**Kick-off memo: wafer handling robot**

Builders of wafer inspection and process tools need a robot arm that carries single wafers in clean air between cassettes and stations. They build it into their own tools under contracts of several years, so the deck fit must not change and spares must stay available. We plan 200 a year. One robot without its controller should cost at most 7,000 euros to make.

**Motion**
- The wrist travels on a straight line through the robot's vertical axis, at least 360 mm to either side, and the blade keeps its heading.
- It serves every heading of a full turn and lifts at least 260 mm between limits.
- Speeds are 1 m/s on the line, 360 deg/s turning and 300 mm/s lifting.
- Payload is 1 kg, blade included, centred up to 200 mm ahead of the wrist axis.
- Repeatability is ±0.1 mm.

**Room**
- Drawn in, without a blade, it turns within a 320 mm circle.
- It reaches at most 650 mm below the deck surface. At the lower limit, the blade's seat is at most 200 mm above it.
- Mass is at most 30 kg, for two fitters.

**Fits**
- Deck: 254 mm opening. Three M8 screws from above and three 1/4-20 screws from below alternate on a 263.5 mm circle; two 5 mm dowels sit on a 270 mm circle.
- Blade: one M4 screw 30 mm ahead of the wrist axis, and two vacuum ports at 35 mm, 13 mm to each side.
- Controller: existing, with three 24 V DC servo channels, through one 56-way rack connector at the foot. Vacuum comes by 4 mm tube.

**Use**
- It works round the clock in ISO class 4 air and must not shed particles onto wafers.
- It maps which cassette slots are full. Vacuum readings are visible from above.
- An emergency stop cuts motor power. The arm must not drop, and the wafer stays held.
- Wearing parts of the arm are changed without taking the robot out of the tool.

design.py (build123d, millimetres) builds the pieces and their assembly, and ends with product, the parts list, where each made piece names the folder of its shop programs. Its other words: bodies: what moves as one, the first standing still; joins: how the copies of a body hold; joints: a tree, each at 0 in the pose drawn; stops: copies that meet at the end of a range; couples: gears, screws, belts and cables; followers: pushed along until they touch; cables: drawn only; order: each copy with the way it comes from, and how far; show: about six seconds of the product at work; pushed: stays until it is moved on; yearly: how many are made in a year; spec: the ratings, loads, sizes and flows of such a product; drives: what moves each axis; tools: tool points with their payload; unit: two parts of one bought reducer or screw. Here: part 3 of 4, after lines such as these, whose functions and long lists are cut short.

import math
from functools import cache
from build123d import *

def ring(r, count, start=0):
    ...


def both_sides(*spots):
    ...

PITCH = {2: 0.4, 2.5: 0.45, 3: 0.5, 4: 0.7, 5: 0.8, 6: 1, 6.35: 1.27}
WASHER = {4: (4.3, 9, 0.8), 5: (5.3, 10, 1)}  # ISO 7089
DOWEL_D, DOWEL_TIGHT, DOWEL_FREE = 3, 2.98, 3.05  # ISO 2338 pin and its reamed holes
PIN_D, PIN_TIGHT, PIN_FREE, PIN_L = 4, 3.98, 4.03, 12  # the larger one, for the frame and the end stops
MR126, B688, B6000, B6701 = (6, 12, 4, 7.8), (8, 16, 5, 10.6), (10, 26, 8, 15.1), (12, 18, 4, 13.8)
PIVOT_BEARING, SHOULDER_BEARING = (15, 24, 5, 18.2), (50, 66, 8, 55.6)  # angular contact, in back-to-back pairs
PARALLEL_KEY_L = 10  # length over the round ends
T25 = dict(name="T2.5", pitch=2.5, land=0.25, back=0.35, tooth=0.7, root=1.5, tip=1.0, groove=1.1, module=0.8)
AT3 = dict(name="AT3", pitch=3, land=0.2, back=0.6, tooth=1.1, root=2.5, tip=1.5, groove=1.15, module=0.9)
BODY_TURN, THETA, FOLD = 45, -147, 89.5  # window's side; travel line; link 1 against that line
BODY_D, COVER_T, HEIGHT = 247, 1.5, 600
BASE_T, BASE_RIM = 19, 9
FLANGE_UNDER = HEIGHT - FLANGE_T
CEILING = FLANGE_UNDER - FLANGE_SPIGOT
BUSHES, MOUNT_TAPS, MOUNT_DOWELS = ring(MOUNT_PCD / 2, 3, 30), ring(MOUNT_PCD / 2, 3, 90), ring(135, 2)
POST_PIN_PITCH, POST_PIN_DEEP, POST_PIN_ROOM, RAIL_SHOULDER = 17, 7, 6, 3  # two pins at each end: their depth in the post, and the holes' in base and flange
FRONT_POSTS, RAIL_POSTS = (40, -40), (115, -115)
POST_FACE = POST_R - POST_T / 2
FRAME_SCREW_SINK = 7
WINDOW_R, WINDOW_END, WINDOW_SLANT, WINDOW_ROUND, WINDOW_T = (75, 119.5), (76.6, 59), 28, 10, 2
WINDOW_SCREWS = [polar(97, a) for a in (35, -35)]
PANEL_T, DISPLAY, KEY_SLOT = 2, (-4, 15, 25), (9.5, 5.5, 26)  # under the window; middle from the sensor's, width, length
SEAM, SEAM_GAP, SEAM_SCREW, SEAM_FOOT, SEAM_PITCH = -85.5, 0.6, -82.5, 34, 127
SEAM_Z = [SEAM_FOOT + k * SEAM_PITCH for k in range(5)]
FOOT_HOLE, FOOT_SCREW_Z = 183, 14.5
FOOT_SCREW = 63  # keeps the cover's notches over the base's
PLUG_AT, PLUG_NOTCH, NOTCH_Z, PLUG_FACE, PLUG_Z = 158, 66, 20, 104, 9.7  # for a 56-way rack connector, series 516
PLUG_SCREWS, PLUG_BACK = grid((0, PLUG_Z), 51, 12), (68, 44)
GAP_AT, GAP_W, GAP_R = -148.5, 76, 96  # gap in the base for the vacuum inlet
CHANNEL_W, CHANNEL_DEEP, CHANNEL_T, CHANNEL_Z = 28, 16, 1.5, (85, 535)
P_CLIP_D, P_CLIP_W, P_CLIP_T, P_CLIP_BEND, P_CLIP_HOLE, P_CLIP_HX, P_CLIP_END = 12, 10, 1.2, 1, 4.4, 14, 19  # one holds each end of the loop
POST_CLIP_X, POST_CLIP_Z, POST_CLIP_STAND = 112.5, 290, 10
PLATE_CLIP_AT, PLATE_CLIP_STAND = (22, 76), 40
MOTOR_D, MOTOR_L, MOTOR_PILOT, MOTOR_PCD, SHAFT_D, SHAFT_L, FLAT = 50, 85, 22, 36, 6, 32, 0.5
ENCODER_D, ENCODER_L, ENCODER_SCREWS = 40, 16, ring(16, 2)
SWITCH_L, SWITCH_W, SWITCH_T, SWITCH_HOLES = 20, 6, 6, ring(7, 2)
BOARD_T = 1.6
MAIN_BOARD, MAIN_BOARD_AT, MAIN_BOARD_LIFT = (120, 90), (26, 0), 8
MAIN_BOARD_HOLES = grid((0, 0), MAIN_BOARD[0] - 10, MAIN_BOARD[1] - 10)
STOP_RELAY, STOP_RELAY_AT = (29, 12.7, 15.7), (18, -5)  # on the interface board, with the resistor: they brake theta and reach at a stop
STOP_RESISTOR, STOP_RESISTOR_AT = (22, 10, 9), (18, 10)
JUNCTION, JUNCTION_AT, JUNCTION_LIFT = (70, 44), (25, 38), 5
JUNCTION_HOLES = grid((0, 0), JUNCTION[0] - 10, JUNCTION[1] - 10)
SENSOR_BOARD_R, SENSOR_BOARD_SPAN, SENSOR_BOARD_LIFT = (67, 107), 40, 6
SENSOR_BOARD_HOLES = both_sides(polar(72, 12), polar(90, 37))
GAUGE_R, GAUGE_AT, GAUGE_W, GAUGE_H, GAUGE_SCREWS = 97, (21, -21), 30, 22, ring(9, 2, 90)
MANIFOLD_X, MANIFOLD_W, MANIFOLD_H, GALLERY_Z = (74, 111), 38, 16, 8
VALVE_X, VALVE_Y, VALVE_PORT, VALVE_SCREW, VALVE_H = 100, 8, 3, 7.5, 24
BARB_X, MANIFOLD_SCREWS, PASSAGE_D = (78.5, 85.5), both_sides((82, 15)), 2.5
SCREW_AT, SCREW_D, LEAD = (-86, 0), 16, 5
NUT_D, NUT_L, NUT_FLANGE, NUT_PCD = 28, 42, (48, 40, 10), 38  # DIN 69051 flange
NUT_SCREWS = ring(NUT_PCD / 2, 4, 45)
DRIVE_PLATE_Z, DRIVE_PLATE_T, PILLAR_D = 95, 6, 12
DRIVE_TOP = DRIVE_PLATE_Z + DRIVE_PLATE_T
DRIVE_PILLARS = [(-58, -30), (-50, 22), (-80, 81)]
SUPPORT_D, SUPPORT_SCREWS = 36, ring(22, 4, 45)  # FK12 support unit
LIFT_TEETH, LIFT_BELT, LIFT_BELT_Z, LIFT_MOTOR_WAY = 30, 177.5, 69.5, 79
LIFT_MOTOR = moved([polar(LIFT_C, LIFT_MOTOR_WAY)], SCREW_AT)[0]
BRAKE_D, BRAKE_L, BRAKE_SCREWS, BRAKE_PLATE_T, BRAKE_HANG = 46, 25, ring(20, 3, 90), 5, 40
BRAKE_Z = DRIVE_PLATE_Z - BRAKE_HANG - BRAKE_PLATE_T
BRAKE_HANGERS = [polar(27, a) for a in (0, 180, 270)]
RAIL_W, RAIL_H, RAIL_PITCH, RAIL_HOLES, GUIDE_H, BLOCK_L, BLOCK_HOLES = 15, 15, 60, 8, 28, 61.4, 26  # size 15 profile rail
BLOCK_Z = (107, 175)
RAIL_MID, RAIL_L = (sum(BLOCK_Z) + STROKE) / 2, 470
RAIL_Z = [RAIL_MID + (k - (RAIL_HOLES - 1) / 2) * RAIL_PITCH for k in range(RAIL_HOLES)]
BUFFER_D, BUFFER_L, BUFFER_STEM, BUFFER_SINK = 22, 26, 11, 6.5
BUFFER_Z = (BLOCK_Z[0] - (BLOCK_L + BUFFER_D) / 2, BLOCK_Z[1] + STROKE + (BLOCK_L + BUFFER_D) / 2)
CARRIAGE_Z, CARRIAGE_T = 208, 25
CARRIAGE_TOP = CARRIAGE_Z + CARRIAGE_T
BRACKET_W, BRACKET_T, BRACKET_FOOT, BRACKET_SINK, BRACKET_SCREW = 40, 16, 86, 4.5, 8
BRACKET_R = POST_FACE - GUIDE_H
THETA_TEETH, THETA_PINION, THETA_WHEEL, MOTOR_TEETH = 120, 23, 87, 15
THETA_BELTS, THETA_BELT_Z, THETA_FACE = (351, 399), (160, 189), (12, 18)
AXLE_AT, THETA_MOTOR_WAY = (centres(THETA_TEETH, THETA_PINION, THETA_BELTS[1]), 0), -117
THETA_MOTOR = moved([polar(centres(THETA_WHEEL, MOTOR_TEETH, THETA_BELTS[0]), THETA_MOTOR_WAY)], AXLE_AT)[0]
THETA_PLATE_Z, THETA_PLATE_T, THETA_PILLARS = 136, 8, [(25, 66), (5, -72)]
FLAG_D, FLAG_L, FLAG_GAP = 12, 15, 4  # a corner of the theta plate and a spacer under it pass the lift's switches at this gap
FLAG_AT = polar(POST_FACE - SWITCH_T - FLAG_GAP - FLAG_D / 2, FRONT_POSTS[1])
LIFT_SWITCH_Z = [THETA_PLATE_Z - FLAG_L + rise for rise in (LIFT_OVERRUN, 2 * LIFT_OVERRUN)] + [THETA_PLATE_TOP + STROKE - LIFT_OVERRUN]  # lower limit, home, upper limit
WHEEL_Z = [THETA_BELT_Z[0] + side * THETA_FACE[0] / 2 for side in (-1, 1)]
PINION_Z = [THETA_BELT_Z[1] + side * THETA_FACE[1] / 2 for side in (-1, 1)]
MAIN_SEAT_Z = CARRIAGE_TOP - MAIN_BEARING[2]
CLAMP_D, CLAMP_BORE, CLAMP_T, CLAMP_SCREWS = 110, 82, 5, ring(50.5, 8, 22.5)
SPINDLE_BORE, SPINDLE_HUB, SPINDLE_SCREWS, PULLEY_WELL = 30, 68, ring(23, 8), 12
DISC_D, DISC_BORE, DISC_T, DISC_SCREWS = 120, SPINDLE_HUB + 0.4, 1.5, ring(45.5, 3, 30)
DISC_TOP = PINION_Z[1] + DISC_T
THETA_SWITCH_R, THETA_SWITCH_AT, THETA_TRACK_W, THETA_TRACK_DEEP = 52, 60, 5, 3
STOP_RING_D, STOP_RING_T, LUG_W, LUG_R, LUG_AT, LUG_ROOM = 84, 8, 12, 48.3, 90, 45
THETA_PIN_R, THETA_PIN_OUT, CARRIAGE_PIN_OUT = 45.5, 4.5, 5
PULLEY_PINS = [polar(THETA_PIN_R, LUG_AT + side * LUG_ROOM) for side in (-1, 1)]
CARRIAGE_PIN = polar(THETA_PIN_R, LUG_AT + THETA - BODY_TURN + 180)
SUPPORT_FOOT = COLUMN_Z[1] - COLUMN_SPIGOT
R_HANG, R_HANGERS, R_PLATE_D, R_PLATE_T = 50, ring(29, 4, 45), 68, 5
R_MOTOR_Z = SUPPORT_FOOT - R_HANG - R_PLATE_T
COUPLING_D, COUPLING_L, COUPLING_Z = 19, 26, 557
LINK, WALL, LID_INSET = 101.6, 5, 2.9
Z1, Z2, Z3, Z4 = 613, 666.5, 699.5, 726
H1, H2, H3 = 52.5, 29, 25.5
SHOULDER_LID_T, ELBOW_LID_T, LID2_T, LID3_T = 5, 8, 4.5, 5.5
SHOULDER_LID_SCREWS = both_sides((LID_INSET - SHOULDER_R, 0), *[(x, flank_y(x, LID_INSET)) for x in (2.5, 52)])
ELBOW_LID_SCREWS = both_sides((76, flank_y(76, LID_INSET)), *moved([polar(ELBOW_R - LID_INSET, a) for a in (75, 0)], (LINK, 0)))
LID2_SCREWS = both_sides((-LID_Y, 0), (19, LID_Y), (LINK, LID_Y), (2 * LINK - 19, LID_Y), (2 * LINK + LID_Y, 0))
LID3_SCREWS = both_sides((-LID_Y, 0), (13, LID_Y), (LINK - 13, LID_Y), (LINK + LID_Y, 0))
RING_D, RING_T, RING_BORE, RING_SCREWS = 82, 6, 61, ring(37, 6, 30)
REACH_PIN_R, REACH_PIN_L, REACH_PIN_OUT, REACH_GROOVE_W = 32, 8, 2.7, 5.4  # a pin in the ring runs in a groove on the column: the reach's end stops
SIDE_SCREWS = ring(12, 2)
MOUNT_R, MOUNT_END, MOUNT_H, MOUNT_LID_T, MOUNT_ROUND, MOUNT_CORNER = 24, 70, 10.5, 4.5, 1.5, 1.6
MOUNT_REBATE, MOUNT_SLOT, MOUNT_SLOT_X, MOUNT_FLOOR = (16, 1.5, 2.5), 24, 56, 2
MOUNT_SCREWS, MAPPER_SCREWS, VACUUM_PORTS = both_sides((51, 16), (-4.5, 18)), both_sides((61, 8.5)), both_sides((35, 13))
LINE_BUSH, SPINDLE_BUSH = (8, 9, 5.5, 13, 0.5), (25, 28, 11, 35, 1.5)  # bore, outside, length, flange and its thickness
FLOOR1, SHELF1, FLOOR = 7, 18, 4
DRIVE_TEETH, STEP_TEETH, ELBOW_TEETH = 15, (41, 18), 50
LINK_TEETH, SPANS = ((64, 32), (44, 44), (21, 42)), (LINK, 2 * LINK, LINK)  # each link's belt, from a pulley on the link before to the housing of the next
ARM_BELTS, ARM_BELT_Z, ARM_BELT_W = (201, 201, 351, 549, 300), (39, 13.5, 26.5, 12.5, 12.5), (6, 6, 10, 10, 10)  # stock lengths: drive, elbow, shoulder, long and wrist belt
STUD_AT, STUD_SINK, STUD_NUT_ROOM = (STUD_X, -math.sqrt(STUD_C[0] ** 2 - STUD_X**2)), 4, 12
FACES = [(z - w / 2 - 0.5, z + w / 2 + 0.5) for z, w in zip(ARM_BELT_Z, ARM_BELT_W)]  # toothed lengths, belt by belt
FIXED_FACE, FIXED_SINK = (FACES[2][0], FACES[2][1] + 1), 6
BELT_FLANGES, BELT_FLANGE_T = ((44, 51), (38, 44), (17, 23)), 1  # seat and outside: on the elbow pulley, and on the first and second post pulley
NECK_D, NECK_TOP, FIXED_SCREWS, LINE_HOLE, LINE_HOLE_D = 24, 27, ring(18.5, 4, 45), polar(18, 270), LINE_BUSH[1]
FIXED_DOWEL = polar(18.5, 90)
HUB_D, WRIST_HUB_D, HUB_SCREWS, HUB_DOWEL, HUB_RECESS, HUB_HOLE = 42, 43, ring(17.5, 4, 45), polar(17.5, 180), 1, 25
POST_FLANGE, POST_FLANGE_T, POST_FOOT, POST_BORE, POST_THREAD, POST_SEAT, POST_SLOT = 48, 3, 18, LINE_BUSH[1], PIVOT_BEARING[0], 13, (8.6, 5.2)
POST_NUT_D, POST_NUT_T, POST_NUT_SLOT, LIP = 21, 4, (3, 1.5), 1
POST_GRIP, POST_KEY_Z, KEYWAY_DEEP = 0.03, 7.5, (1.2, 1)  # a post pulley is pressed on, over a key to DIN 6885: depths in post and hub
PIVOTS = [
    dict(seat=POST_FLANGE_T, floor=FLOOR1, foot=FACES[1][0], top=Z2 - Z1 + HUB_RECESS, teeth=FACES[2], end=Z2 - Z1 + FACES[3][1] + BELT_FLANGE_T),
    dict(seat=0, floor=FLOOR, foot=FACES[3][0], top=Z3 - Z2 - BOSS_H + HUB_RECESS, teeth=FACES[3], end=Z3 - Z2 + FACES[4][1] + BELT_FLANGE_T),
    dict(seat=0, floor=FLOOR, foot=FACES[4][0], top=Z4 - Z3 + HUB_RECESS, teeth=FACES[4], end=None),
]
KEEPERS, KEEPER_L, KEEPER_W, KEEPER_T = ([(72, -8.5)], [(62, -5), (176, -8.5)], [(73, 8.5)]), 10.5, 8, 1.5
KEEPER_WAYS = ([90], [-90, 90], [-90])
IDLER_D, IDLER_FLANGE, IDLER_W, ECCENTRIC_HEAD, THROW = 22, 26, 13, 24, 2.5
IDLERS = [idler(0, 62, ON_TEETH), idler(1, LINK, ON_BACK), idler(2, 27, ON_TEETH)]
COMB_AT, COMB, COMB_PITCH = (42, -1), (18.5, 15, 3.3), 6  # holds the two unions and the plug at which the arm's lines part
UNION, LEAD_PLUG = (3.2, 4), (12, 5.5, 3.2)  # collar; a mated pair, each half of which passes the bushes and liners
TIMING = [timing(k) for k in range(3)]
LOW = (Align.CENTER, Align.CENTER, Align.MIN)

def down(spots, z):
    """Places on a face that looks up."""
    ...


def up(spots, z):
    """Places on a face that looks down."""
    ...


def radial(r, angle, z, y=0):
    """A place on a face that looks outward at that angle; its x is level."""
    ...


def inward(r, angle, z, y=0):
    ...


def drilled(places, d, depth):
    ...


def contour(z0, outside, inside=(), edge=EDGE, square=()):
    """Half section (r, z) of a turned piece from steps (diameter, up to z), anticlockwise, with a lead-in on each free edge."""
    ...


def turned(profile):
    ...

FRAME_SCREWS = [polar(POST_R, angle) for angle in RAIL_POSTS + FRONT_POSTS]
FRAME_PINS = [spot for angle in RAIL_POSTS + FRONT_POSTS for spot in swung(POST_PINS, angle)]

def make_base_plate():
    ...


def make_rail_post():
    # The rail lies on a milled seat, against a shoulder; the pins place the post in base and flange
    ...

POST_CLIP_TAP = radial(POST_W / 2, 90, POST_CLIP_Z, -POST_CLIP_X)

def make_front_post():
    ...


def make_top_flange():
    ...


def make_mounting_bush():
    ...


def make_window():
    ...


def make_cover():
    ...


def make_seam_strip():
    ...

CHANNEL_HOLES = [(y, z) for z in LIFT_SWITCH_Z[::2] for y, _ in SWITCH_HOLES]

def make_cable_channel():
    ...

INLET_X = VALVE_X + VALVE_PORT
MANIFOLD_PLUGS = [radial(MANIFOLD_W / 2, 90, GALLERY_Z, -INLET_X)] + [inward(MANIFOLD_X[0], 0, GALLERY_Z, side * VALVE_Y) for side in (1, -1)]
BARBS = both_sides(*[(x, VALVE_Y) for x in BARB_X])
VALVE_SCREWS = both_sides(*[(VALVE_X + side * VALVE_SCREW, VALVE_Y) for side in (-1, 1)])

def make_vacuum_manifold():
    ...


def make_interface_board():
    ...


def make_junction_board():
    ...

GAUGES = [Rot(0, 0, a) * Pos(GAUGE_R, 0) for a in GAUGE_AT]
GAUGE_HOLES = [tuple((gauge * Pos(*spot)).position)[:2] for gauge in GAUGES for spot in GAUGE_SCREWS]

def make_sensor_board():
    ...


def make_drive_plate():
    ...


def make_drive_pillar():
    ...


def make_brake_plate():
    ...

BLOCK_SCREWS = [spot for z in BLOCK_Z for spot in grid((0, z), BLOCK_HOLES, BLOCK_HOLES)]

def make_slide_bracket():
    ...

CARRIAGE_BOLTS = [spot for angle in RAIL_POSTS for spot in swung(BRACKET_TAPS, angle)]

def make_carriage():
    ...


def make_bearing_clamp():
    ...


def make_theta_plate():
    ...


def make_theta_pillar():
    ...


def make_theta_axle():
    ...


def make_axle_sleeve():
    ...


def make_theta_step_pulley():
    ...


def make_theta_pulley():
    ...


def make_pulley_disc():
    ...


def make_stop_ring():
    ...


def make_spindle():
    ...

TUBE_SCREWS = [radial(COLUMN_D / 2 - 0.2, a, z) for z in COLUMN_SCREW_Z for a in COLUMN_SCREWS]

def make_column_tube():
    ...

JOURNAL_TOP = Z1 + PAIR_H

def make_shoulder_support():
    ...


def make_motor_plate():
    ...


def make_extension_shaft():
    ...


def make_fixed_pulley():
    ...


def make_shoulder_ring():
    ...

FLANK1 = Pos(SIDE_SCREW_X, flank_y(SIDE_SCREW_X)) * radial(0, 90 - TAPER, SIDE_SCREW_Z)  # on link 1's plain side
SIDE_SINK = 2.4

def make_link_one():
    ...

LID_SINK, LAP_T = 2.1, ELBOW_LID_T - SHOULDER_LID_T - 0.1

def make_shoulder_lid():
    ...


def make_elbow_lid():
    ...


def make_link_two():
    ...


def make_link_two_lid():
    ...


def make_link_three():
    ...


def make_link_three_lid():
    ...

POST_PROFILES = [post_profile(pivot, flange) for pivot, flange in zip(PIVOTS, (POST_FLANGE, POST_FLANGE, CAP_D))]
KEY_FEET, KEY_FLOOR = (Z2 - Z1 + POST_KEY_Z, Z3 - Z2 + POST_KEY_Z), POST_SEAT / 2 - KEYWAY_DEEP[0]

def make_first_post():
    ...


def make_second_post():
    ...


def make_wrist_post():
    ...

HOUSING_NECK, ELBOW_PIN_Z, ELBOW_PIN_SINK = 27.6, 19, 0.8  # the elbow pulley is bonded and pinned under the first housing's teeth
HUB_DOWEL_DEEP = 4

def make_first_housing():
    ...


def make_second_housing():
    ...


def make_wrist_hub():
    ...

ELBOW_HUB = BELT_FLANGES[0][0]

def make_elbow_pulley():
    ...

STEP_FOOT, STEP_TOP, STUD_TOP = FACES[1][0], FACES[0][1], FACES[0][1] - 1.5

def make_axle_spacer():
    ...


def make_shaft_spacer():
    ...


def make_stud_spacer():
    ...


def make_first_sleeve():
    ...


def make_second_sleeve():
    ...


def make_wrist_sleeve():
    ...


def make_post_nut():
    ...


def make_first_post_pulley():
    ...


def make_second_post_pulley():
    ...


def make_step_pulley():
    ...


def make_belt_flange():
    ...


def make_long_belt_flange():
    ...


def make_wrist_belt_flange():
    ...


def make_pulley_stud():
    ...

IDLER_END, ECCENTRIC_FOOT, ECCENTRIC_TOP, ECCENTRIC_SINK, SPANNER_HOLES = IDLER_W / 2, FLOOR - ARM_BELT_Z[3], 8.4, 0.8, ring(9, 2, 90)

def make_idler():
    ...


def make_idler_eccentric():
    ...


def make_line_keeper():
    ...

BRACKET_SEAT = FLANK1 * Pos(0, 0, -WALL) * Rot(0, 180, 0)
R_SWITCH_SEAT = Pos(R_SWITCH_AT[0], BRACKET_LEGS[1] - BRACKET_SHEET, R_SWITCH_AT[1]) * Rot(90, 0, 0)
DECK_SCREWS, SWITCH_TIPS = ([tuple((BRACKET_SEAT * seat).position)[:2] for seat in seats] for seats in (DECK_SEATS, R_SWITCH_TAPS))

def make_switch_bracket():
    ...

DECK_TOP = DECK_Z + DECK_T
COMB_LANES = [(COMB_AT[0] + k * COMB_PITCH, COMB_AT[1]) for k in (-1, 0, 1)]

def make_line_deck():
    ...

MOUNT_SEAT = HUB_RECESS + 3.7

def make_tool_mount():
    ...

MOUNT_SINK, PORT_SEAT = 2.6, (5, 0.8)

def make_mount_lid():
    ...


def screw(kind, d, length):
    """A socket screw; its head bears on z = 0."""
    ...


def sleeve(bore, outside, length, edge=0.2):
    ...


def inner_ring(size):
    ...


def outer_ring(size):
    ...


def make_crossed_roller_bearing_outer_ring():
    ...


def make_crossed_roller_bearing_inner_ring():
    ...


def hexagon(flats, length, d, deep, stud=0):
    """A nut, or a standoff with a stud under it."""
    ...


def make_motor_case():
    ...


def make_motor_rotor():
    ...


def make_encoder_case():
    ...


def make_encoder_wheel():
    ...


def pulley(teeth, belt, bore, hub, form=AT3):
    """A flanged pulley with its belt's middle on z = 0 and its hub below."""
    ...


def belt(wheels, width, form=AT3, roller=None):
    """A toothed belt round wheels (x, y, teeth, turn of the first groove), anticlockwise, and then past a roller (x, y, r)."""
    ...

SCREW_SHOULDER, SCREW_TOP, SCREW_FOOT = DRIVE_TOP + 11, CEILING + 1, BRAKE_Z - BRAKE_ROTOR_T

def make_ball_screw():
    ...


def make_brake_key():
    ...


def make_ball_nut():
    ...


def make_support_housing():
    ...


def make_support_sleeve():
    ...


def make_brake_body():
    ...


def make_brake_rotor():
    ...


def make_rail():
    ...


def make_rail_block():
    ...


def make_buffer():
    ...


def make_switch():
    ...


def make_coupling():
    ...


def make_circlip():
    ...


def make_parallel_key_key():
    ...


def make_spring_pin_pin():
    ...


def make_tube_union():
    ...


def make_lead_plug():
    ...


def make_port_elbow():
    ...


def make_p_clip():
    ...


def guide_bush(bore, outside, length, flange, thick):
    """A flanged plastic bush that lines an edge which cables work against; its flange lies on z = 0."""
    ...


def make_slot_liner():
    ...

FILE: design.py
def make_connector():
    contacts = [(x, y) for row in range(7) for x, y in [((k - 4 + row % 2 / 2) * 4.5, (row - 3) * 2.4) for k in range(9 - row % 2)] if math.hypot(x, y) > 4.6]
    with BuildPart() as plug:
        Box(57, 18.6, 6, align=LOW)
        with Locations((0, 0, -12)):
            Box(42, 18, 25, align=LOW)
        with BuildSketch(Plane.XY.offset(13)):
            Circle(3.2)
            with Locations(*contacts):
                Rectangle(1.9, 1.9)
        extrude(amount=-6, mode=Mode.SUBTRACT)
        drilled(down([(y, z - PLUG_Z) for y, z in PLUG_SCREWS], 6), 2.7, 6)
    return plug.part


def make_stop_relay():
    with BuildPart() as relay:
        Box(*STOP_RELAY, align=LOW)
    return relay.part


def make_stop_resistor():
    with BuildPart() as resistor:
        Box(*STOP_RESISTOR, align=LOW)
    return resistor.part


def make_valve():
    with BuildPart() as valve:
        Box(20, 10, 5, align=LOW)
        Box(10.5, 10, VALVE_H, align=LOW)
        drilled(down(ring(VALVE_SCREW, 2), 5), 2.2, 5)
        drilled(up(ring(VALVE_PORT, 2), 0), 1.8, 3)
    return valve.part


def make_barb():
    with BuildPart() as barb:
        add(turned(contour(-3, [(3, 0), (4.6, 2.5), (2, 7)], [(1.2, 7)], 0.1)))
    return barb.part


def make_elbow_fitting():
    with BuildPart() as fitting:
        add(turned(contour(-4, [(5, 0), (9, 4), (8, 14)])))
        with Locations(radial(0, 0, 9.5)):
            Cylinder(4.5, 16, align=LOW)
        drilled([radial(16, 0, 9.5)], 4, 17)
        drilled(up([(0, 0)], -4), 2.5, 13.5)
    return fitting.part


def make_vacuum_switch():
    with BuildPart() as gauge:
        Box(GAUGE_W, GAUGE_W, GAUGE_H, align=LOW)
        with Locations((DISPLAY[0], 0, GAUGE_H)):  # display and keys
            Box(14, 24, 1, mode=Mode.SUBTRACT)
        with Locations(*down([(KEY_SLOT[0], y) for y in (-8, 0, 8)], GAUGE_H)):
            Box(4, 5, 1.2)
        with Locations((0, 0, -4)):
            Cylinder(1, 4, align=LOW)
        drilled(up(GAUGE_SCREWS, 0), 2.5, 6)
    return gauge.part


MAPPER_Z, MAPPER_BACK, MAPPER_FRONT, MAPPER_NOSE = 5.3, MOUNT_SLOT_X + 1.5, MOUNT_END - 1.5, MOUNT_END + 3.5
MAPPER_NOSE_D, MAPPER_COLLAR, MAPPER_NUT = 8, (9.6, 2), (10, 2.6)  # the nut locks the focusing barrel: across flats, thickness


def make_mapper():
    with BuildPart() as sensor:
        with Locations((MAPPER_BACK, 0, 1)):
            Box(MAPPER_FRONT - MAPPER_BACK, 22, MOUNT_H - 1, align=(Align.MIN, Align.CENTER, Align.MIN))
        with Locations(radial(MAPPER_FRONT, 0, MAPPER_Z)):
            Cylinder(MAPPER_NOSE_D / 2, MAPPER_NOSE - MAPPER_FRONT, align=LOW)
            Cylinder(MAPPER_COLLAR[0] / 2, MAPPER_COLLAR[1], align=LOW)
        drilled(down(MAPPER_SCREWS, MOUNT_H), 2, 5)
    return sensor.part


# ---------------------------------------------------------------- places
BODY = Rot(0, 0, BODY_TURN)
COLUMN = Rot(0, 0, THETA)
L1 = COLUMN * Pos(0, 0, Z1) * Rot(0, 0, FOLD)
L2 = L1 * Pos(LINK, 0, Z2 - Z1) * Rot(0, 0, -2 * FOLD)
L3 = L2 * Pos(2 * LINK, 0, Z3 - Z2) * Rot(0, 0, 2 * FOLD)
MOUNT = L3 * Pos(LINK, 0, Z4 - Z3) * Rot(0, 0, -FOLD)
LINKS, FLIP = (L1, L2, L3), Rot(180, 0, 0)
POSTS = [L1 * Pos(LINK, 0), L2 * Pos(2 * LINK, 0), L3 * Pos(LINK, 0)]
HOUSINGS = [place * Rot(0, 0, turn) for place, turn in zip(POSTS, (-2 * FOLD, 2 * FOLD, -FOLD))]
POST_PULLEYS = [POSTS[0] * Pos(0, 0, Z2 - Z1), POSTS[1] * Pos(0, 0, Z3 - Z2)]
PIVOT_BEARINGS = [place * Pos(0, 0, z) for place, p in zip(POSTS, PIVOTS) for z in (p["foot"] + LIP, p["top"] - PIVOT_BEARING[2])]
STUD, AXLE, BALL_SCREW = L1 * Pos(*STUD_AT), BODY * Pos(*AXLE_AT), BODY * Pos(*SCREW_AT)
IDLER_SEATS = [link * Pos(x, y, z) for link, (x, y, _), z in zip(LINKS, IDLERS, ARM_BELT_Z[2:])]
KEEPER_SEATS = [link * Pos(*spot, pivot["floor"]) * Rot(0, 0, way) for link, pivot, spots, ways in zip(LINKS, PIVOTS, KEEPERS, KEEPER_WAYS) for spot, way in zip(spots, ways)]
MOTORS = [BODY * Pos(*LIFT_MOTOR, DRIVE_TOP) * Rot(0, 0, LIFT_MOTOR_WAY) * FLIP, BODY * Pos(*THETA_MOTOR, THETA_PLATE_Z) * Rot(0, 0, THETA_MOTOR_WAY), COLUMN * Pos(0, 0, R_MOTOR_Z) * Rot(0, 0, 45)]
ROTORS = MOTORS[:2] + [COLUMN * Pos(0, 0, R_MOTOR_Z)]
ENCODERS = [motor * Pos(0, 0, -MOTOR_L) * FLIP for motor in MOTORS]
BOUGHT_PULLEYS = [MOTORS[0] * Pos(0, 0, DRIVE_TOP - LIFT_BELT_Z), BALL_SCREW * Pos(0, 0, LIFT_BELT_Z), MOTORS[1] * Pos(0, 0, THETA_BELT_Z[0] - THETA_PLATE_Z), COLUMN * Pos(0, 0, Z1 + ARM_BELT_Z[0])]
BRAKE = BALL_SCREW * Pos(0, 0, BRAKE_Z) * Rot(0, 180, 0)
MANIFOLD, PLUG = BODY * Rot(0, 0, GAP_AT) * Pos(0, 0, BASE_T), BODY * radial(PLUG_FACE, PLUG_AT, PLUG_Z)
MAIN_BOARD_SEAT = BODY * Pos(*MAIN_BOARD_AT, BASE_T + MAIN_BOARD_LIFT)
JUNCTION_SEAT = BODY * Pos(*JUNCTION_AT, THETA_PLATE_Z - JUNCTION_LIFT) * FLIP
SENSOR_BOARD_Z = CEILING - SENSOR_BOARD_LIFT - BOARD_T
SENSOR_BOARD_SEAT = BODY * Pos(0, 0, SENSOR_BOARD_Z)
SWITCH_BRACKET = L1 * BRACKET_SEAT
SWITCHES = [BODY * inward(POST_FACE, FRONT_POSTS[1], z) for z in LIFT_SWITCH_Z] + [BODY * Rot(0, 0, THETA_SWITCH_AT) * Pos(THETA_SWITCH_R, 0, CARRIAGE_Z) * Rot(0, 0, 90) * FLIP, SWITCH_BRACKET * R_SWITCH_SEAT]
BUFFERS = [BODY * inward(POST_FACE, a, z) for a in RAIL_POSTS for z in BUFFER_Z]
CLIP_STANDOFFS = [BODY * Rot(0, 0, FRONT_POSTS[0]) * POST_CLIP_TAP, BODY * Pos(*PLATE_CLIP_AT, THETA_PLATE_Z) * Rot(0, 0, 90) * FLIP]
CLIP_SEATS = [place * Pos(0, 0, stand) * Rot(0, 0, 180) for place, stand in zip(CLIP_STANDOFFS, (POST_CLIP_STAND, PLATE_CLIP_STAND))]
LINE_BUSHES = [COLUMN * Pos(*LINE_HOLE, Z1 + FIXED_FACE[1])] + [place * Pos(0, 0, max(z for _, z in profile)) for place, profile in zip(POSTS, POST_PROFILES)]
RAIL_SEATS = [BODY * Rot(0, 0, a) for a in RAIL_POSTS]
UNIONS = [L1 * Pos(*spot, DECK_TOP + UNION[0] / 2) * Rot(-90, 0, 0) for spot in COMB_LANES[::2]]
LEAD_PLUGS = [L1 * Pos(*COMB_AT, DECK_TOP + LEAD_PLUG[2] / 2) * Rot(0, 0, 90), MOUNT * Pos(44, 0, MOUNT_H - LEAD_PLUG[2] / 2)]
PORT_BENDS = both_sides((23, 3.6))  # each elbow's barb points to where its tube turns
PORT_ELBOWS = [MOUNT * Pos(*port, MOUNT_H) * Rot(0, 0, math.degrees(math.atan2(bend[1] - port[1], bend[0] - port[0]))) for port, bend in zip(VACUUM_PORTS, PORT_BENDS)]


def on(frames, places):
    return [frame * place for frame in (frames if isinstance(frames, list) else [frames]) for place in places]


# Screws by their use: standard, thread, length, and where each head bears
CAP, BUTTON, SUNK, GRUB = "ISO4762", "ISO7380", "ISO10642", "ISO4026"
SCREWS = {
    "Post foot screw": (CAP, 6, 25, on(BODY, up(FRAME_SCREWS, FRAME_SCREW_SINK))),
    "Pillar foot screw": (CAP, 4, 20, on(BODY, up(DRIVE_PILLARS, 7))),
    "Pillar top screw": (CAP, 4, 14, on(BODY, down(DRIVE_PILLARS, DRIVE_TOP))),
    "Frame screw": (CAP, 6, 25, on(BODY, down(FRAME_SCREWS, HEIGHT - FRAME_SCREW_SINK))),
    "Rail screw": (CAP, 4, 20, on(RAIL_SEATS, [inward(POST_FACE - RAIL_H + 5.3, 0, z) for z in RAIL_Z])),
    "Buffer screw": (CAP, 6, 30, on(BUFFERS, [Pos(0, 0, BUFFER_L - BUFFER_SINK)])),
    "Block screw": (CAP, 4, 16, on(RAIL_SEATS, [inward(BRACKET_R - BRACKET_T + BRACKET_SINK, 0, z, y) for y, z in BLOCK_SCREWS])),
    "Cover screw": (BUTTON, 3, 6, on(BODY, [radial(BODY_D / 2, SEAM_SCREW, z) for z in SEAM_Z] + [radial(BODY_D / 2, FOOT_SCREW, FOOT_SCREW_Z)])),
    "Window screw": (BUTTON, 2.5, 6, on(BODY, down(WINDOW_SCREWS, HEIGHT))),
    "Connector screw": (CAP, 2.5, 12, on(BODY, [radial(PLUG_FACE + 6, PLUG_AT, z, y) for y, z in PLUG_SCREWS])),
    "Board screw": (BUTTON, 3, 5, on(MAIN_BOARD_SEAT, down(MAIN_BOARD_HOLES, BOARD_T)) + on(JUNCTION_SEAT, down(JUNCTION_HOLES, BOARD_T))),
    "Sensor board screw": (CAP, 2.5, 12, on(SENSOR_BOARD_SEAT, up(SENSOR_BOARD_HOLES, 0))),
    "Vacuum switch screw": (CAP, 2.5, 6, on(SENSOR_BOARD_SEAT, up(GAUGE_HOLES, 0))),
    "Manifold screw": (CAP, 3, 25, on(MANIFOLD, down(MANIFOLD_SCREWS, MANIFOLD_H))),
    "Valve screw": (CAP, 2, 8, on(MANIFOLD, down(VALVE_SCREWS, MANIFOLD_H + 5))),
    "Gallery plug": (GRUB, 3, 3, on(MANIFOLD, MANIFOLD_PLUGS)),
    "Support screw": (CAP, 4, 16, on(BALL_SCREW, down(SUPPORT_SCREWS, DRIVE_TOP + 10))),
    "Motor screw": (CAP, 4, 12, [p for motor, t in zip(MOTORS[::2], (DRIVE_PLATE_T, R_PLATE_T)) for p in on(motor, down(ring(MOTOR_PCD / 2, 4, 45), t))]),
    "Theta motor screw": (CAP, 4, 14, on(MOTORS[1], down(ring(MOTOR_PCD / 2, 4, 45), THETA_PLATE_T))),
    "Encoder screw": (CAP, 3, 20, on(ENCODERS, down(ENCODER_SCREWS, ENCODER_L))),
    "Brake plate screw": (CAP, 4, 12, on(BALL_SCREW, up(BRAKE_HANGERS, BRAKE_Z))),
    "Brake screw": (CAP, 3, 30, on(BRAKE, down(BRAKE_SCREWS, BRAKE_L))),
    "Switch screw": (BUTTON, 2.5, 12, on(SWITCHES[:4], down(SWITCH_HOLES, SWITCH_T))),
    "Home switch screw": (BUTTON, 2.5, 8, on(SWITCHES[4], down(SWITCH_HOLES, SWITCH_T))),
    "Channel screw": (BUTTON, 2.5, 6, on(BODY, [inward(POST_FACE - CHANNEL_T, FRONT_POSTS[0], z, y) for y, z in CHANNEL_HOLES])),
    "Clip screw": (BUTTON, 4, 8, on(CLIP_SEATS, [Pos(0, 0, 2 * P_CLIP_T + 0.2)])),
    "Clamp screw": (CAP, 4, 12, on(BODY, down(CLAMP_SCREWS, CARRIAGE_TOP + CLAMP_T))),
    "Carriage screw": (CAP, 5, 35, on(BODY, down(CARRIAGE_BOLTS, CARRIAGE_TOP))),
    "Lift bolt": (CAP, 5, 45, on(BALL_SCREW, down(NUT_SCREWS, CARRIAGE_TOP))),
    "Theta drive screw": (CAP, 4, 35, on(BODY, down([AXLE_AT, *THETA_PILLARS], CARRIAGE_TOP + WASHER[4][2]))),
    "Theta plate screw": (CAP, 4, 16, on(BODY, up([AXLE_AT, *THETA_PILLARS], THETA_PLATE_Z))),
    "Flag screw": (CAP, 4, 20, on(BODY, up([FLAG_AT], THETA_PLATE_Z - FLAG_L))),
    "Spindle screw": (CAP, 4, 35, on(COLUMN, up(SPINDLE_SCREWS, PINION_Z[0] + PULLEY_WELL))),
    "Disc screw": (BUTTON, 3, 6, on(COLUMN, up(DISC_SCREWS, PINION_Z[0] - DISC_T) + down(DISC_SCREWS, DISC_TOP))),
    "Column screw": (SUNK, 3, 10, on(COLUMN, TUBE_SCREWS)),
    "Motor plate screw": (CAP, 3, 10, on(COLUMN, up(R_HANGERS, R_MOTOR_Z))),
    "Fixed pulley screw": (CAP, 4, 20, on(COLUMN, down(FIXED_SCREWS, Z1 + FIXED_FACE[1] - FIXED_SINK))),
    "Ring screw": (CAP, 3, 10, on(L1, up(RING_SCREWS, 3.2 - RING_T))),
    "Post screw": (SUNK, 3, 8, [p for place, pivot in zip(POSTS, PIVOTS) for p in on(place, up(HUB_SCREWS, pivot["seat"] - POST_FLANGE_T))]),
    "First hub screw": (BUTTON, 3, 10, on(L2, down(HUB_SCREWS, FLOOR))),
    "Second hub screw": (BUTTON, 3, 12, on(L3, down(HUB_SCREWS, FLOOR))),
    "Wrist hub screw": (CAP, 3, 8, on(MOUNT, down(HUB_SCREWS, MOUNT_SEAT))),
    "Lid screw": (CAP, 2, 8, on(L1, down(SHOULDER_LID_SCREWS, H1 - LID_SINK)) + on(L2, down(LID2_SCREWS, H2 - LID_SINK)) + on(L3, down(LID3_SCREWS, H3 - LID_SINK))),
    "Elbow lid screw": (CAP, 2, 10, on(L1, down(ELBOW_LID_SCREWS, H1 - LID_SINK))),
    "Side screw": (CAP, 2, 5, on(L1 * FLANK1, down(SIDE_SCREWS, -SIDE_SINK))),
    "Mount lid screw": (CAP, 2.5, 6, on(MOUNT, down(MOUNT_SCREWS, MOUNT_H + MOUNT_LID_T - MOUNT_SINK))),
    "Mapper screw": (CAP, 2, 6, on(MOUNT, down(MAPPER_SCREWS, MOUNT_H + MOUNT_LID_T - LID_SINK))),
    "Idler screw": (SUNK, 3, 20, on(IDLER_SEATS, [Pos(THROW, 0, ECCENTRIC_TOP - ECCENTRIC_SINK)])),
    "Keeper screw": (BUTTON, 3, 5, on(KEEPER_SEATS, [Pos(0, 0, KEEPER_T)])),
    "Deck screw": (BUTTON, 3, 5, on(L1, down(DECK_SCREWS, DECK_TOP))),
    "Stud screw": (BUTTON, 4, 8, [STUD * Pos(0, 0, STUD_TOP)]),
    "Set screw": (GRUB, 3, 5, [place * radial(bore / 2 - FLAT + 5, 0, -w / 2 - 4.5) for place, bore, w in zip(BOUGHT_PULLEYS, (6, 10, 6, 6), (10, 10, 10, 6))]
                  + [COLUMN * radial(bore / 2 - FLAT + 5, 0, COUPLING_Z + z) for bore, z in ((SHAFT_D, 4), (B688[0], COUPLING_L - 4))]),
}


def copies(shape, places):
    return [place * shape for place in places]


def screws(use):
    return copies(screw(*SCREWS[use][:3]), SCREWS[use][3])


SHOULDER_BEARINGS = on(L1, down([(0, 0)], 0) + down([(0, 0)], SHOULDER_BEARING[2]))
SMALL_BEARINGS = on(AXLE, [Pos(0, 0, WHEEL_Z[0]), Pos(0, 0, PINION_Z[1] - B688[2])]) + on(COLUMN, [Pos(0, 0, SUPPORT_FOOT), Pos(0, 0, Z1 + NECK_TOP - B688[2])])
STEP_BEARINGS = on(STUD, [Pos(0, 0, STEP_FOOT), Pos(0, 0, STUD_TOP - MR126[2])])
IDLER_BEARINGS = on(IDLER_SEATS, [Pos(0, 0, -IDLER_END), Pos(0, 0, IDLER_END - B6701[2])])
POST_PIN_SEATS = [place for k in range(4) for z in (BASE_T + POST_PIN_DEEP - PIN_L, CEILING - POST_PIN_DEEP) for place in on(BODY, down(FRAME_PINS[2 * k:2 * k + 2], z))]
STOP_PIN_SEATS = on(COLUMN, down(PULLEY_PINS, PINION_Z[1] + THETA_PIN_OUT - PIN_L)) + on(BODY, down([CARRIAGE_PIN], CARRIAGE_Z - CARRIAGE_PIN_OUT))


def flange_seats(place, face):
    return on(place, [Pos(0, 0, face[0] - BELT_FLANGE_T), Pos(0, 0, face[1])])


def link_belt(k, turn, next_turn):
    """A link's belt, with that link and the next turned so far on the one before."""
    near, far = LINK_TEETH[k]
    return LINKS[k] * Pos(0, 0, ARM_BELT_Z[k + 2]) * belt([(0, 0, near, TIMING[k] - turn), (SPANS[k], 0, far, next_turn)], ARM_BELT_W[k + 2], roller=IDLERS[k])


if __name__ == "__main__":
    assembly = Compound(children=[
        BODY * make_base_plate(),  # Base plate-1
        *copies(make_rail_post(), RAIL_SEATS),  # Rail post
        *copies(make_front_post(), [BODY * Rot(0, 0, a) for a in FRONT_POSTS]),  # Front post
        *copies(sleeve(0, PIN_D, PIN_L, 0.4), POST_PIN_SEATS),  # Post dowel
        BODY * make_top_flange(),  # Top flange-1
        *copies(make_mounting_bush(), on(BODY, down(BUSHES, FLANGE_UNDER))),  # Mounting bush
        BODY * Pos(0, 0, HEIGHT - WINDOW_T) * make_window(),  # Window-1
        BODY * make_cover(),  # Cover-1
        BODY * make_seam_strip(),  # Seam strip-1
        BODY * Rot(0, 0, FRONT_POSTS[0]) * make_cable_channel(),  # Cable channel-1
        CLIP_STANDOFFS[0] * hexagon(7, POST_CLIP_STAND, 4, 7, 6),  # Post clip standoff-1
        CLIP_STANDOFFS[1] * hexagon(7, PLATE_CLIP_STAND, 4, 10, 6),  # Plate clip standoff-1
        *copies(make_p_clip(), on(CLIP_SEATS, [Pos(-P_CLIP_HX, 0)])),  # Loop clip
        BODY * Pos(0, 0, THETA_PLATE_Z) * FLIP * guide_bush(*SPINDLE_BUSH),  # Spindle cable bush-1
        *copies(guide_bush(*LINE_BUSH), LINE_BUSHES),  # Line bush
        *copies(make_slot_liner(), [place * Pos(0, 0, p["floor"]) for place, p in zip(POSTS, PIVOTS)]),  # Slot liner
        PLUG * make_connector(),  # Connector-1
        *copies(hexagon(4.5, 7, 2.5, 6), on(PLUG, down(ring(PLUG_SCREWS[-1][0], 2), 6))),  # Connector guide
        MANIFOLD * make_vacuum_manifold(),  # Vacuum manifold-1
        *copies(make_valve(), on(MANIFOLD, down(both_sides((VALVE_X, VALVE_Y)), MANIFOLD_H))),  # Vacuum valve
        *copies(make_barb(), on(MANIFOLD, down(BARBS, MANIFOLD_H))),  # Barb
        MANIFOLD * Pos(INLET_X, 0) * FLIP * make_elbow_fitting(),  # Vacuum inlet-1
        MAIN_BOARD_SEAT * make_interface_board(),  # Interface board-1
        MAIN_BOARD_SEAT * Pos(*STOP_RELAY_AT, BOARD_T) * make_stop_relay(),  # Stop relay-1
        MAIN_BOARD_SEAT * Pos(*STOP_RESISTOR_AT, BOARD_T) * make_stop_resistor(),  # Stop resistor-1
        *copies(hexagon(5.5, MAIN_BOARD_LIFT, 3, 5, 6), on(MAIN_BOARD_SEAT, down(MAIN_BOARD_HOLES, -MAIN_BOARD_LIFT))),  # Board standoff
        SENSOR_BOARD_SEAT * make_sensor_board(),  # Sensor board-1
        *copies(sleeve(2.7, 5, SENSOR_BOARD_LIFT), on(SENSOR_BOARD_SEAT, down(SENSOR_BOARD_HOLES, BOARD_T))),  # Board spacer
        *copies(make_vacuum_switch(), on(SENSOR_BOARD_SEAT * Pos(0, 0, BOARD_T), GAUGES)),  # Vacuum switch
        *copies(make_switch(), SWITCHES),  # Optical switch
        *copies(make_motor_case(), MOTORS),  # Motor case
        *copies(make_motor_rotor(), ROTORS),  # Motor rotor
        *copies(make_encoder_case(), ENCODERS),  # Encoder case
        *copies(make_encoder_wheel(), ENCODERS),  # Encoder wheel
        BODY * Pos(0, 0, DRIVE_PLATE_Z) * make_drive_plate(),  # Drive plate-1
        *copies(make_drive_pillar(), on(BODY, down(DRIVE_PILLARS, 0))),  # Drive pillar
        BALL_SCREW * Pos(0, 0, DRIVE_TOP) * make_support_housing(),  # Screw support-1
        BALL_SCREW * Pos(0, 0, DRIVE_TOP) * make_support_sleeve(),  # Screw support sleeve-1
        BALL_SCREW * make_ball_screw(),  # Ball screw-1
        BALL_SCREW * Pos(0, 0, CARRIAGE_Z) * make_ball_nut(),  # Ball nut-1
        BALL_SCREW * Pos(0, 0, SCREW_TOP) * inner_ring(B6000),  # Top bearing inner-1
        BALL_SCREW * Pos(0, 0, SCREW_TOP) * outer_ring(B6000),  # Top bearing outer-1
        BOUGHT_PULLEYS[0] * pulley(LIFT_TEETH, 10, SHAFT_D, 20, T25),  # Lift motor pulley-1
        BOUGHT_PULLEYS[1] * pulley(LIFT_TEETH, 10, 10, 20, T25),  # Ball screw pulley-1
        BODY * Pos(0, 0, LIFT_BELT_Z) * belt([(*SCREW_AT, LIFT_TEETH, 0), (*LIFT_MOTOR, LIFT_TEETH, LIFT_MOTOR_WAY)], 10, T25),  # Lift belt-1
        *copies(hexagon(7, BRAKE_HANG, 4, 10, 6), on(BALL_SCREW, up(BRAKE_HANGERS, DRIVE_PLATE_Z))),  # Brake standoff
        BALL_SCREW * Pos(0, 0, BRAKE_Z) * make_brake_plate(),  # Brake plate-1
        BRAKE * make_brake_body(),  # Brake body-1
        BALL_SCREW * Pos(0, 0, SCREW_FOOT) * make_brake_rotor(),  # Brake rotor-1
        BALL_SCREW * Pos(0, 2.8, SCREW_FOOT) * make_brake_key(),  # Brake key-1
        *copies(make_rail(), on(RAIL_SEATS, [inward(POST_FACE, 0, RAIL_MID)])),  # Rail
        *copies(make_rail_block(), on(RAIL_SEATS, [inward(POST_FACE, 0, z) for z in BLOCK_Z])),  # Rail block
        *copies(make_buffer(), BUFFERS),  # Buffer
        *copies(make_slide_bracket(), RAIL_SEATS),  # Slide bracket
        BODY * Pos(0, 0, CARRIAGE_Z) * make_carriage(),  # Carriage-1
        BODY * Pos(0, 0, MAIN_SEAT_Z) * make_crossed_roller_bearing_outer_ring(),  # Main bearing outer-1
        BODY * Pos(0, 0, MAIN_SEAT_Z) * make_crossed_roller_bearing_inner_ring(),  # Main bearing inner-1
        BODY * Pos(0, 0, CARRIAGE_TOP) * make_bearing_clamp(),  # Bearing clamp-1

        BODY * Pos(0, 0, THETA_PLATE_Z) * make_theta_plate(),  # Theta plate-1
        BODY * Pos(*FLAG_AT, THETA_PLATE_Z - FLAG_L) * sleeve(WASHER[4][0], FLAG_D, FLAG_L),  # Flag spacer-1
        *copies(make_theta_pillar(), on(BODY, down(THETA_PILLARS, 0))),  # Theta pillar
        *copies(sleeve(*WASHER[4], 0.05), on(BODY, down([AXLE_AT, *THETA_PILLARS], CARRIAGE_TOP))),  # Theta drive washer
        AXLE * make_theta_axle(),  # Theta axle-1
        AXLE * make_axle_sleeve(),  # Axle sleeve-1
        AXLE * make_axle_spacer(),  # Axle spacer-1
        AXLE * make_theta_step_pulley(),  # Theta step pulley-1
        *copies(inner_ring(B688), SMALL_BEARINGS),  # Shaft bearing inner
        *copies(outer_ring(B688), SMALL_BEARINGS),  # Shaft bearing outer
        BOUGHT_PULLEYS[2] * pulley(MOTOR_TEETH, 10, SHAFT_D, 15),  # Theta motor pulley-1
        BODY * Pos(0, 0, THETA_BELT_Z[0]) * belt([(*AXLE_AT, THETA_WHEEL, 0), (*THETA_MOTOR, MOTOR_TEETH, THETA_MOTOR_WAY)], THETA_FACE[0] - 2),  # Theta motor belt-1
        BODY * Pos(0, 0, THETA_BELT_Z[1]) * belt([(0, 0, THETA_TEETH, THETA - BODY_TURN), (*AXLE_AT, THETA_PINION, 0)], THETA_FACE[1] - 2),  # Theta belt-1
        JUNCTION_SEAT * make_junction_board(),  # Junction board-1
        *copies(hexagon(5.5, JUNCTION_LIFT, 3, 4, 6), on(JUNCTION_SEAT, down(JUNCTION_HOLES, -JUNCTION_LIFT))),  # Junction standoff
        COLUMN * make_theta_pulley(),  # Theta pulley-1
        *copies(make_pulley_disc(), on(COLUMN, [Pos(0, 0, PINION_Z[0] - DISC_T), Pos(0, 0, PINION_Z[1])])),  # Pulley disc
        COLUMN * Pos(0, 0, DISC_TOP) * Rot(0, 0, LUG_AT) * make_stop_ring(),  # Stop ring-1
        *copies(sleeve(0, PIN_D, PIN_L, 0.4), STOP_PIN_SEATS),  # Theta stop pin
        COLUMN * make_spindle(),  # Spindle-1
        COLUMN * make_column_tube(),  # Column tube-1
        COLUMN * make_shoulder_support(),  # Shoulder support-1
        *copies(hexagon(5.5, R_HANG, 3, 10, 6), on(COLUMN, up(R_HANGERS, SUPPORT_FOOT))),  # Motor standoff
        COLUMN * Pos(0, 0, R_MOTOR_Z) * make_motor_plate(),  # Motor plate-1
        COLUMN * Pos(0, 0, COUPLING_Z) * make_coupling(),  # Coupling-1
        COLUMN * make_extension_shaft(),  # Extension shaft-1
        COLUMN * make_shaft_spacer(),  # Shaft spacer-1
        COLUMN * Pos(0, 0, SUPPORT_FOOT - 0.8) * make_circlip(),  # Circlip-1
        BOUGHT_PULLEYS[3] * pulley(DRIVE_TEETH, ARM_BELT_W[0], SHAFT_D, 15),  # Drive wheel-1
        COLUMN * Pos(0, 0, Z1) * Rot(0, 0, TIMING[0]) * make_fixed_pulley(),  # Fixed pulley-1
        COLUMN * Pos(*FIXED_DOWEL, JOURNAL_TOP - 5) * sleeve(0, DOWEL_D, 12, 0.3),  # Shoulder dowel-1
        *copies(inner_ring(SHOULDER_BEARING), SHOULDER_BEARINGS),  # Shoulder bearing inner
        *copies(outer_ring(SHOULDER_BEARING), SHOULDER_BEARINGS),  # Shoulder bearing outer
        L1 * make_shoulder_ring(),  # Shoulder ring-1
        L1 * Pos(REACH_PIN_R, 0, -RING_T - REACH_PIN_OUT) * sleeve(0, PIN_D, REACH_PIN_L, 0.4),  # Reach stop pin-1
        L1 * make_link_one(),  # Link one-1
        L1 * Pos(0, 0, H1 - SHOULDER_LID_T) * make_shoulder_lid(),  # Shoulder lid-1
        L1 * Pos(0, 0, H1 - ELBOW_LID_T) * make_elbow_lid(),  # Elbow lid-1
        SWITCH_BRACKET * make_switch_bracket(),  # Switch bracket-1
        L1 * make_line_deck(),  # Line deck-1
        *copies(make_tube_union(), UNIONS),  # Tube union
        *copies(make_lead_plug(), LEAD_PLUGS),  # Lead plug
        *copies(make_line_keeper(), KEEPER_SEATS),  # Line keeper
        STUD * make_pulley_stud(),  # Pulley stud-1
        STUD * Pos(0, 0, STUD_SINK - WASHER[5][2]) * sleeve(*WASHER[5], 0.05),  # Stud foot washer-1
        STUD * Pos(0, 0, STUD_SINK - WASHER[5][2] - 2.7) * hexagon(8, 2.7, 5, 2.7),  # Stud nut-1
        STUD * make_step_pulley(),  # Step pulley-1
        STUD * make_stud_spacer(),  # Stud spacer-1
        *copies(inner_ring(MR126), STEP_BEARINGS),  # Stud bearing inner
        *copies(outer_ring(MR126), STEP_BEARINGS),  # Stud bearing outer
        L1 * Pos(0, 0, ARM_BELT_Z[0]) * belt([(0, 0, DRIVE_TEETH, -FOLD), (*STUD_AT, STEP_TEETH[0], 0)], ARM_BELT_W[0]),  # Drive belt-1
        L1 * Pos(0, 0, ARM_BELT_Z[1]) * belt([(*STUD_AT, STEP_TEETH[1], 0), (LINK, 0, ELBOW_TEETH, -2 * FOLD)], ARM_BELT_W[1]),  # Elbow belt-1
        link_belt(0, FOLD, -2 * FOLD),  # Shoulder belt-1
        link_belt(1, -2 * FOLD, 2 * FOLD),  # Long belt-1
        link_belt(2, 2 * FOLD, -FOLD),  # Wrist belt-1
        *copies(make_idler(), IDLER_SEATS),  # Idler
        *copies(make_idler_eccentric(), IDLER_SEATS),  # Idler eccentric
        *copies(inner_ring(B6701), IDLER_BEARINGS),  # Idler bearing inner
        *copies(outer_ring(B6701), IDLER_BEARINGS),  # Idler bearing outer
        POSTS[0] * make_first_post(),  # First post-1
        POSTS[1] * make_second_post(),  # Second post-1
        POSTS[2] * make_wrist_post(),  # Wrist post-1
        HOUSINGS[0] * make_first_housing(),  # First housing-1
        HOUSINGS[1] * make_second_housing(),  # Second housing-1
        HOUSINGS[2] * make_wrist_hub(),  # Wrist hub-1
        HOUSINGS[0] * make_elbow_pulley(),  # Elbow pulley-1
        HOUSINGS[0] * radial(ELBOW_HUB / 2 - ELBOW_PIN_SINK, 0, ELBOW_PIN_Z) * Rot(0, 0, 90) * make_spring_pin_pin(),  # Elbow pin-1
        *copies(make_belt_flange(), flange_seats(HOUSINGS[0], FACES[1])),  # Belt flange
        POSTS[0] * make_first_sleeve(),  # First sleeve-1
        POSTS[1] * make_second_sleeve(),  # Second sleeve-1
        POSTS[2] * make_wrist_sleeve(),  # Wrist sleeve-1
        *copies(inner_ring(PIVOT_BEARING), PIVOT_BEARINGS),  # Pivot bearing inner
        *copies(outer_ring(PIVOT_BEARING), PIVOT_BEARINGS),  # Pivot bearing outer
        *copies(make_post_nut(), [place * Pos(0, 0, p["top"]) for place, p in zip(POSTS, PIVOTS)]),  # Post nut
        *copies(sleeve(0, DOWEL_D, 8, 0.3), [place * Pos(*HUB_DOWEL, p["top"] - HUB_DOWEL_DEEP) for place, p in zip(HOUSINGS, PIVOTS)]),  # Hub dowel
        POST_PULLEYS[0] * Rot(0, 0, TIMING[1]) * make_first_post_pulley(),  # First post pulley-1
        POST_PULLEYS[1] * Rot(0, 0, TIMING[2]) * make_second_post_pulley(),  # Second post pulley-1
        *copies(make_parallel_key_key(), on(POST_PULLEYS, [Pos(-KEY_FLOOR, 0, POST_KEY_Z + PARALLEL_KEY_L / 2) * Rot(0, -90, 0)])),  # Post key
        *copies(make_long_belt_flange(), flange_seats(POST_PULLEYS[0], FACES[3])),  # Long belt flange
        *copies(make_wrist_belt_flange(), flange_seats(POST_PULLEYS[1], FACES[4])),  # Wrist belt flange
        L2 * make_link_two(),  # Link two-1
        L2 * Pos(0, 0, H2 - LID2_T) * make_link_two_lid(),  # Link two lid-1
        L3 * make_link_three(),  # Link three-1
        L3 * Pos(0, 0, H3 - LID3_T) * make_link_three_lid(),  # Link three lid-1
        MOUNT * make_tool_mount(),  # Tool mount-1
        MOUNT * Pos(0, 0, MOUNT_H) * make_mount_lid(),  # Mount lid-1
        *copies(make_port_elbow(), PORT_ELBOWS),  # Port elbow
        MOUNT * make_mapper(),  # Mapping sensor-1
        MOUNT * radial(MAPPER_FRONT + MAPPER_COLLAR[1], 0, MAPPER_Z) * hexagon(*MAPPER_NUT, MAPPER_NOSE_D, MAPPER_NUT[1]),  # Mapping sensor nut-1
        MOUNT * radial(MAPPER_NOSE, 0, MAPPER_Z) * sleeve(0, 7, 0.8),  # Mapping sensor lens-1
        *screws("Post foot screw"),  # Post foot screw
        *screws("Pillar foot screw"),  # Pillar foot screw
        *screws("Pillar top screw"),  # Pillar top screw
        *screws("Frame screw"),  # Frame screw
        *screws("Rail screw"),  # Rail screw
        *screws("Buffer screw"),  # Buffer screw
        *screws("Block screw"),  # Block screw
        *screws("Cover screw"),  # Cover screw
        *screws("Window screw"),  # Window screw
        *screws("Connector screw"),  # Connector screw
        *screws("Board screw"),  # Board screw
        *screws("Sensor board screw"),  # Sensor board screw
        *screws("Vacuum switch screw"),  # Vacuum switch screw
        *screws("Manifold screw"),  # Manifold screw
        *screws("Valve screw"),  # Valve screw
        *screws("Gallery plug"),  # Gallery plug
        *screws("Support screw"),  # Support screw
        *screws("Motor screw"),  # Motor screw
        *screws("Theta motor screw"),  # Theta motor screw
        *screws("Encoder screw"),  # Encoder screw
        *screws("Brake plate screw"),  # Brake plate screw
        *screws("Brake screw"),  # Brake screw
        *screws("Switch screw"),  # Switch screw
        *screws("Home switch screw"),  # Home switch screw
        *screws("Channel screw"),  # Channel screw
        *screws("Clip screw"),  # Clip screw
        *screws("Clamp screw"),  # Clamp screw
        *screws("Carriage screw"),  # Carriage screw
        *screws("Lift bolt"),  # Lift bolt
        *copies(hexagon(8, 6.2, 5, 6.2), on(BALL_SCREW, up(NUT_SCREWS, CARRIAGE_Z - NUT_FLANGE[2]))),  # Lift lock nut
        *screws("Theta drive screw"),  # Theta drive screw
        *screws("Theta plate screw"),  # Theta plate screw
        *screws("Flag screw"),  # Flag screw
        *screws("Spindle screw"),  # Spindle screw
        *screws("Disc screw"),  # Disc screw
        *screws("Column screw"),  # Column screw
        *screws("Motor plate screw"),  # Motor plate screw
        *screws("Fixed pulley screw"),  # Fixed pulley screw
        *screws("Ring screw"),  # Ring screw
        *screws("Post screw"),  # Post screw
        *screws("First hub screw"),  # First hub screw
        *screws("Second hub screw"),  # Second hub screw
        *screws("Wrist hub screw"),  # Wrist hub screw
        *screws("Lid screw"),  # Lid screw
        *screws("Elbow lid screw"),  # Elbow lid screw
        *screws("Side screw"),  # Side screw
        *screws("Mount lid screw"),  # Mount lid screw
        *screws("Mapper screw"),  # Mapper screw
        *screws("Idler screw"),  # Idler screw
        *screws("Keeper screw"),  # Keeper screw
        *screws("Deck screw"),  # Deck screw
        *screws("Stud screw"),  # Stud screw
        *screws("Set screw"),  # Set screw
    ])


# ---------------------------------------------------------------- the product
AL, AL7, STAINLESS, SHEET_AL = "aluminium 6061-T6", "aluminium 7075-T6", "stainless steel 303", "aluminium 5052-H32"
BLACK, MATT, PALE, HARD = (f"{colour} anodised aluminium" for colour in ("#17161a", "#1f1f21", "#b4b2ad", "#77756c"))
BRIGHT = "aluminium"


def made(material, finish, *names):
    return {name: {"folder": name.lower().replace(" ", "_"), "material": material, "finish": finish} for name in names}


def thread(male, d, place, length, pitch=None):
    """A thread that runs from a place down its axis."""
    return {"male": male, "d": d, "pitch": pitch or PITCH[d], "from": list(place.position), "to": list((place * Pos(0, 0, -length)).position)}


def taps(d, places, length):
    return [thread(False, d, place, length) for place in places]


def bought(name, material, finish, grams, threads=None, **more):
    return {"bought": name, "material": material, "finish": finish, "grams": grams, **({"threads": threads} if threads else {}), **more}


def standoff(d, length, deep, grams):
    return bought(f"hexagon standoff M{d} x {length}, male-female", "brass", "nickel", grams, [thread(True, d, Pos(0, 0, 0), 6), thread(False, d, Pos(0, 0, length), deep)])


def toothed_pulley(teeth, belt_w, bore, hub, grams, form=AT3):
    return bought(f"timing pulley {form['name']}, zero-play grooves, {teeth} teeth, {belt_w} mm belt, bore {bore}", "aluminium 6061", "aluminium", grams, taps(3, [radial(hub / 2, 0, -belt_w / 2 - 4.5)], (hub - bore) / 2))


def toothed_belt(length, width, form=AT3):
    return bought(f"timing belt {form['name']}, {width} wide, endless, {length} long, polyurethane with steel cords", "rubber", "#b9a36b rubber", round(length * width * form["pitch"] * 0.0007, 1), flexible=True)


def bearing(name, kind, inner=None, outer=None):
    rings = {f"{name} inner": inner, f"{name} outer": outer}
    return {ring_name: bought(kind, "bearing steel", "ground steel", grams) if grams else {"bought": kind} for ring_name, grams in rings.items()}


MOTOR = "brushed DC servo motor 24 V 84 W, 0.2 N m, 4000 rpm, 4.3 A, 50 x 85"
ENCODER, BALL_SCREW_SET = "optical encoder 5 V, 1000 lines with index, bore 6", "ball screw and nut 16 x 5, ground, thread 468 long, 10 kN"
SUPPORT, BRAKE_UNIT = "ball screw support unit FK12, pair of angular contact bearings with lock nut", "spring-applied brake 0.5 N m, 24 V, bore 6, 46 x 25"
GUIDE, RACK_PLUG, MAPPER = "profile rail and two carriages 15, standard, 470 long, 11.4 kN", "rack connector, 56 contacts 8.5 A, series 516, with guides", "wafer mapping laser sensor 5 V"
PIECES = {
    **made(AL, BLACK, "Top flange", "Link one", "Shoulder lid", "Elbow lid", "Shoulder ring", "Link two", "Link two lid", "Link three", "Link three lid"),
    **made(AL, HARD, "Theta pulley"),
    **made(AL, BRIGHT, "Base plate", "Vacuum manifold", "Drive plate", "Drive pillar", "Slide bracket", "Carriage", "Bearing clamp", "Theta plate", "Theta pillar", "Spindle", "Column tube",
           "Shoulder support", "Motor plate", "Idler", "First sleeve", "Second sleeve", "Wrist sleeve", "Axle spacer", "Shaft spacer", "Stud spacer"),
    **made(AL, PALE, "Tool mount", "Mount lid"),
    **made(AL7, HARD, "Theta step pulley", "Fixed pulley", "Step pulley", "Elbow pulley", "First housing", "First post pulley", "Second post pulley"),
    **made(AL7, BRIGHT, "Wrist hub"),
    **made(AL7, BLACK, "Second housing", "Wrist post"),
    **made(STAINLESS, "stainless steel", "Mounting bush", "Theta axle", "Axle sleeve", "Extension shaft", "Pulley stud", "First post", "Second post", "Post nut", "Idler eccentric"),
    **made("stainless steel 304", "stainless steel", "Pulley disc", "Switch bracket"),
    **made("mild steel S235", "nickel", "Rail post", "Front post", "Brake plate"),
    **made(SHEET_AL, MATT, "Cover", "Seam strip"),
    **made(SHEET_AL, BRIGHT, "Cable channel", "Belt flange", "Long belt flange", "Wrist belt flange"),
    **made("acrylic", "clear", "Window"),
    **made("acetal (POM)", "white plastic", "Stop ring", "Line keeper"),
    **made("PA12", "light grey plastic", "Line deck"),
    **made("FR4", "green", "Interface board", "Junction board", "Sensor board"),
    **{use: {"bought": f"{kind} M{d}x{length}", "finish": "stainless steel"} for use, (kind, d, length, _) in SCREWS.items()},
    "Theta drive washer": {"bought": "ISO7089 M4"}, "Stud foot washer": {"bought": "ISO7089 M5"}, "Stud nut": {"bought": "ISO4035 M5"}, "Lift lock nut": {"bought": "ISO7040 M5"},
    "Shoulder dowel": {"bought": "ISO2338 3x12"}, "Hub dowel": {"bought": "ISO2338 3x8"},
    "Post dowel": {"bought": "ISO2338 4x12"}, "Theta stop pin": {"bought": "ISO2338 4x12"}, "Reach stop pin": {"bought": "ISO2338 4x8"},
    "Elbow pin": bought("slotted spring pin ISO 8752 2 x 10, heavy duty, 2.82 kN", "spring steel", "blackened steel", 0.146, flexible=True),
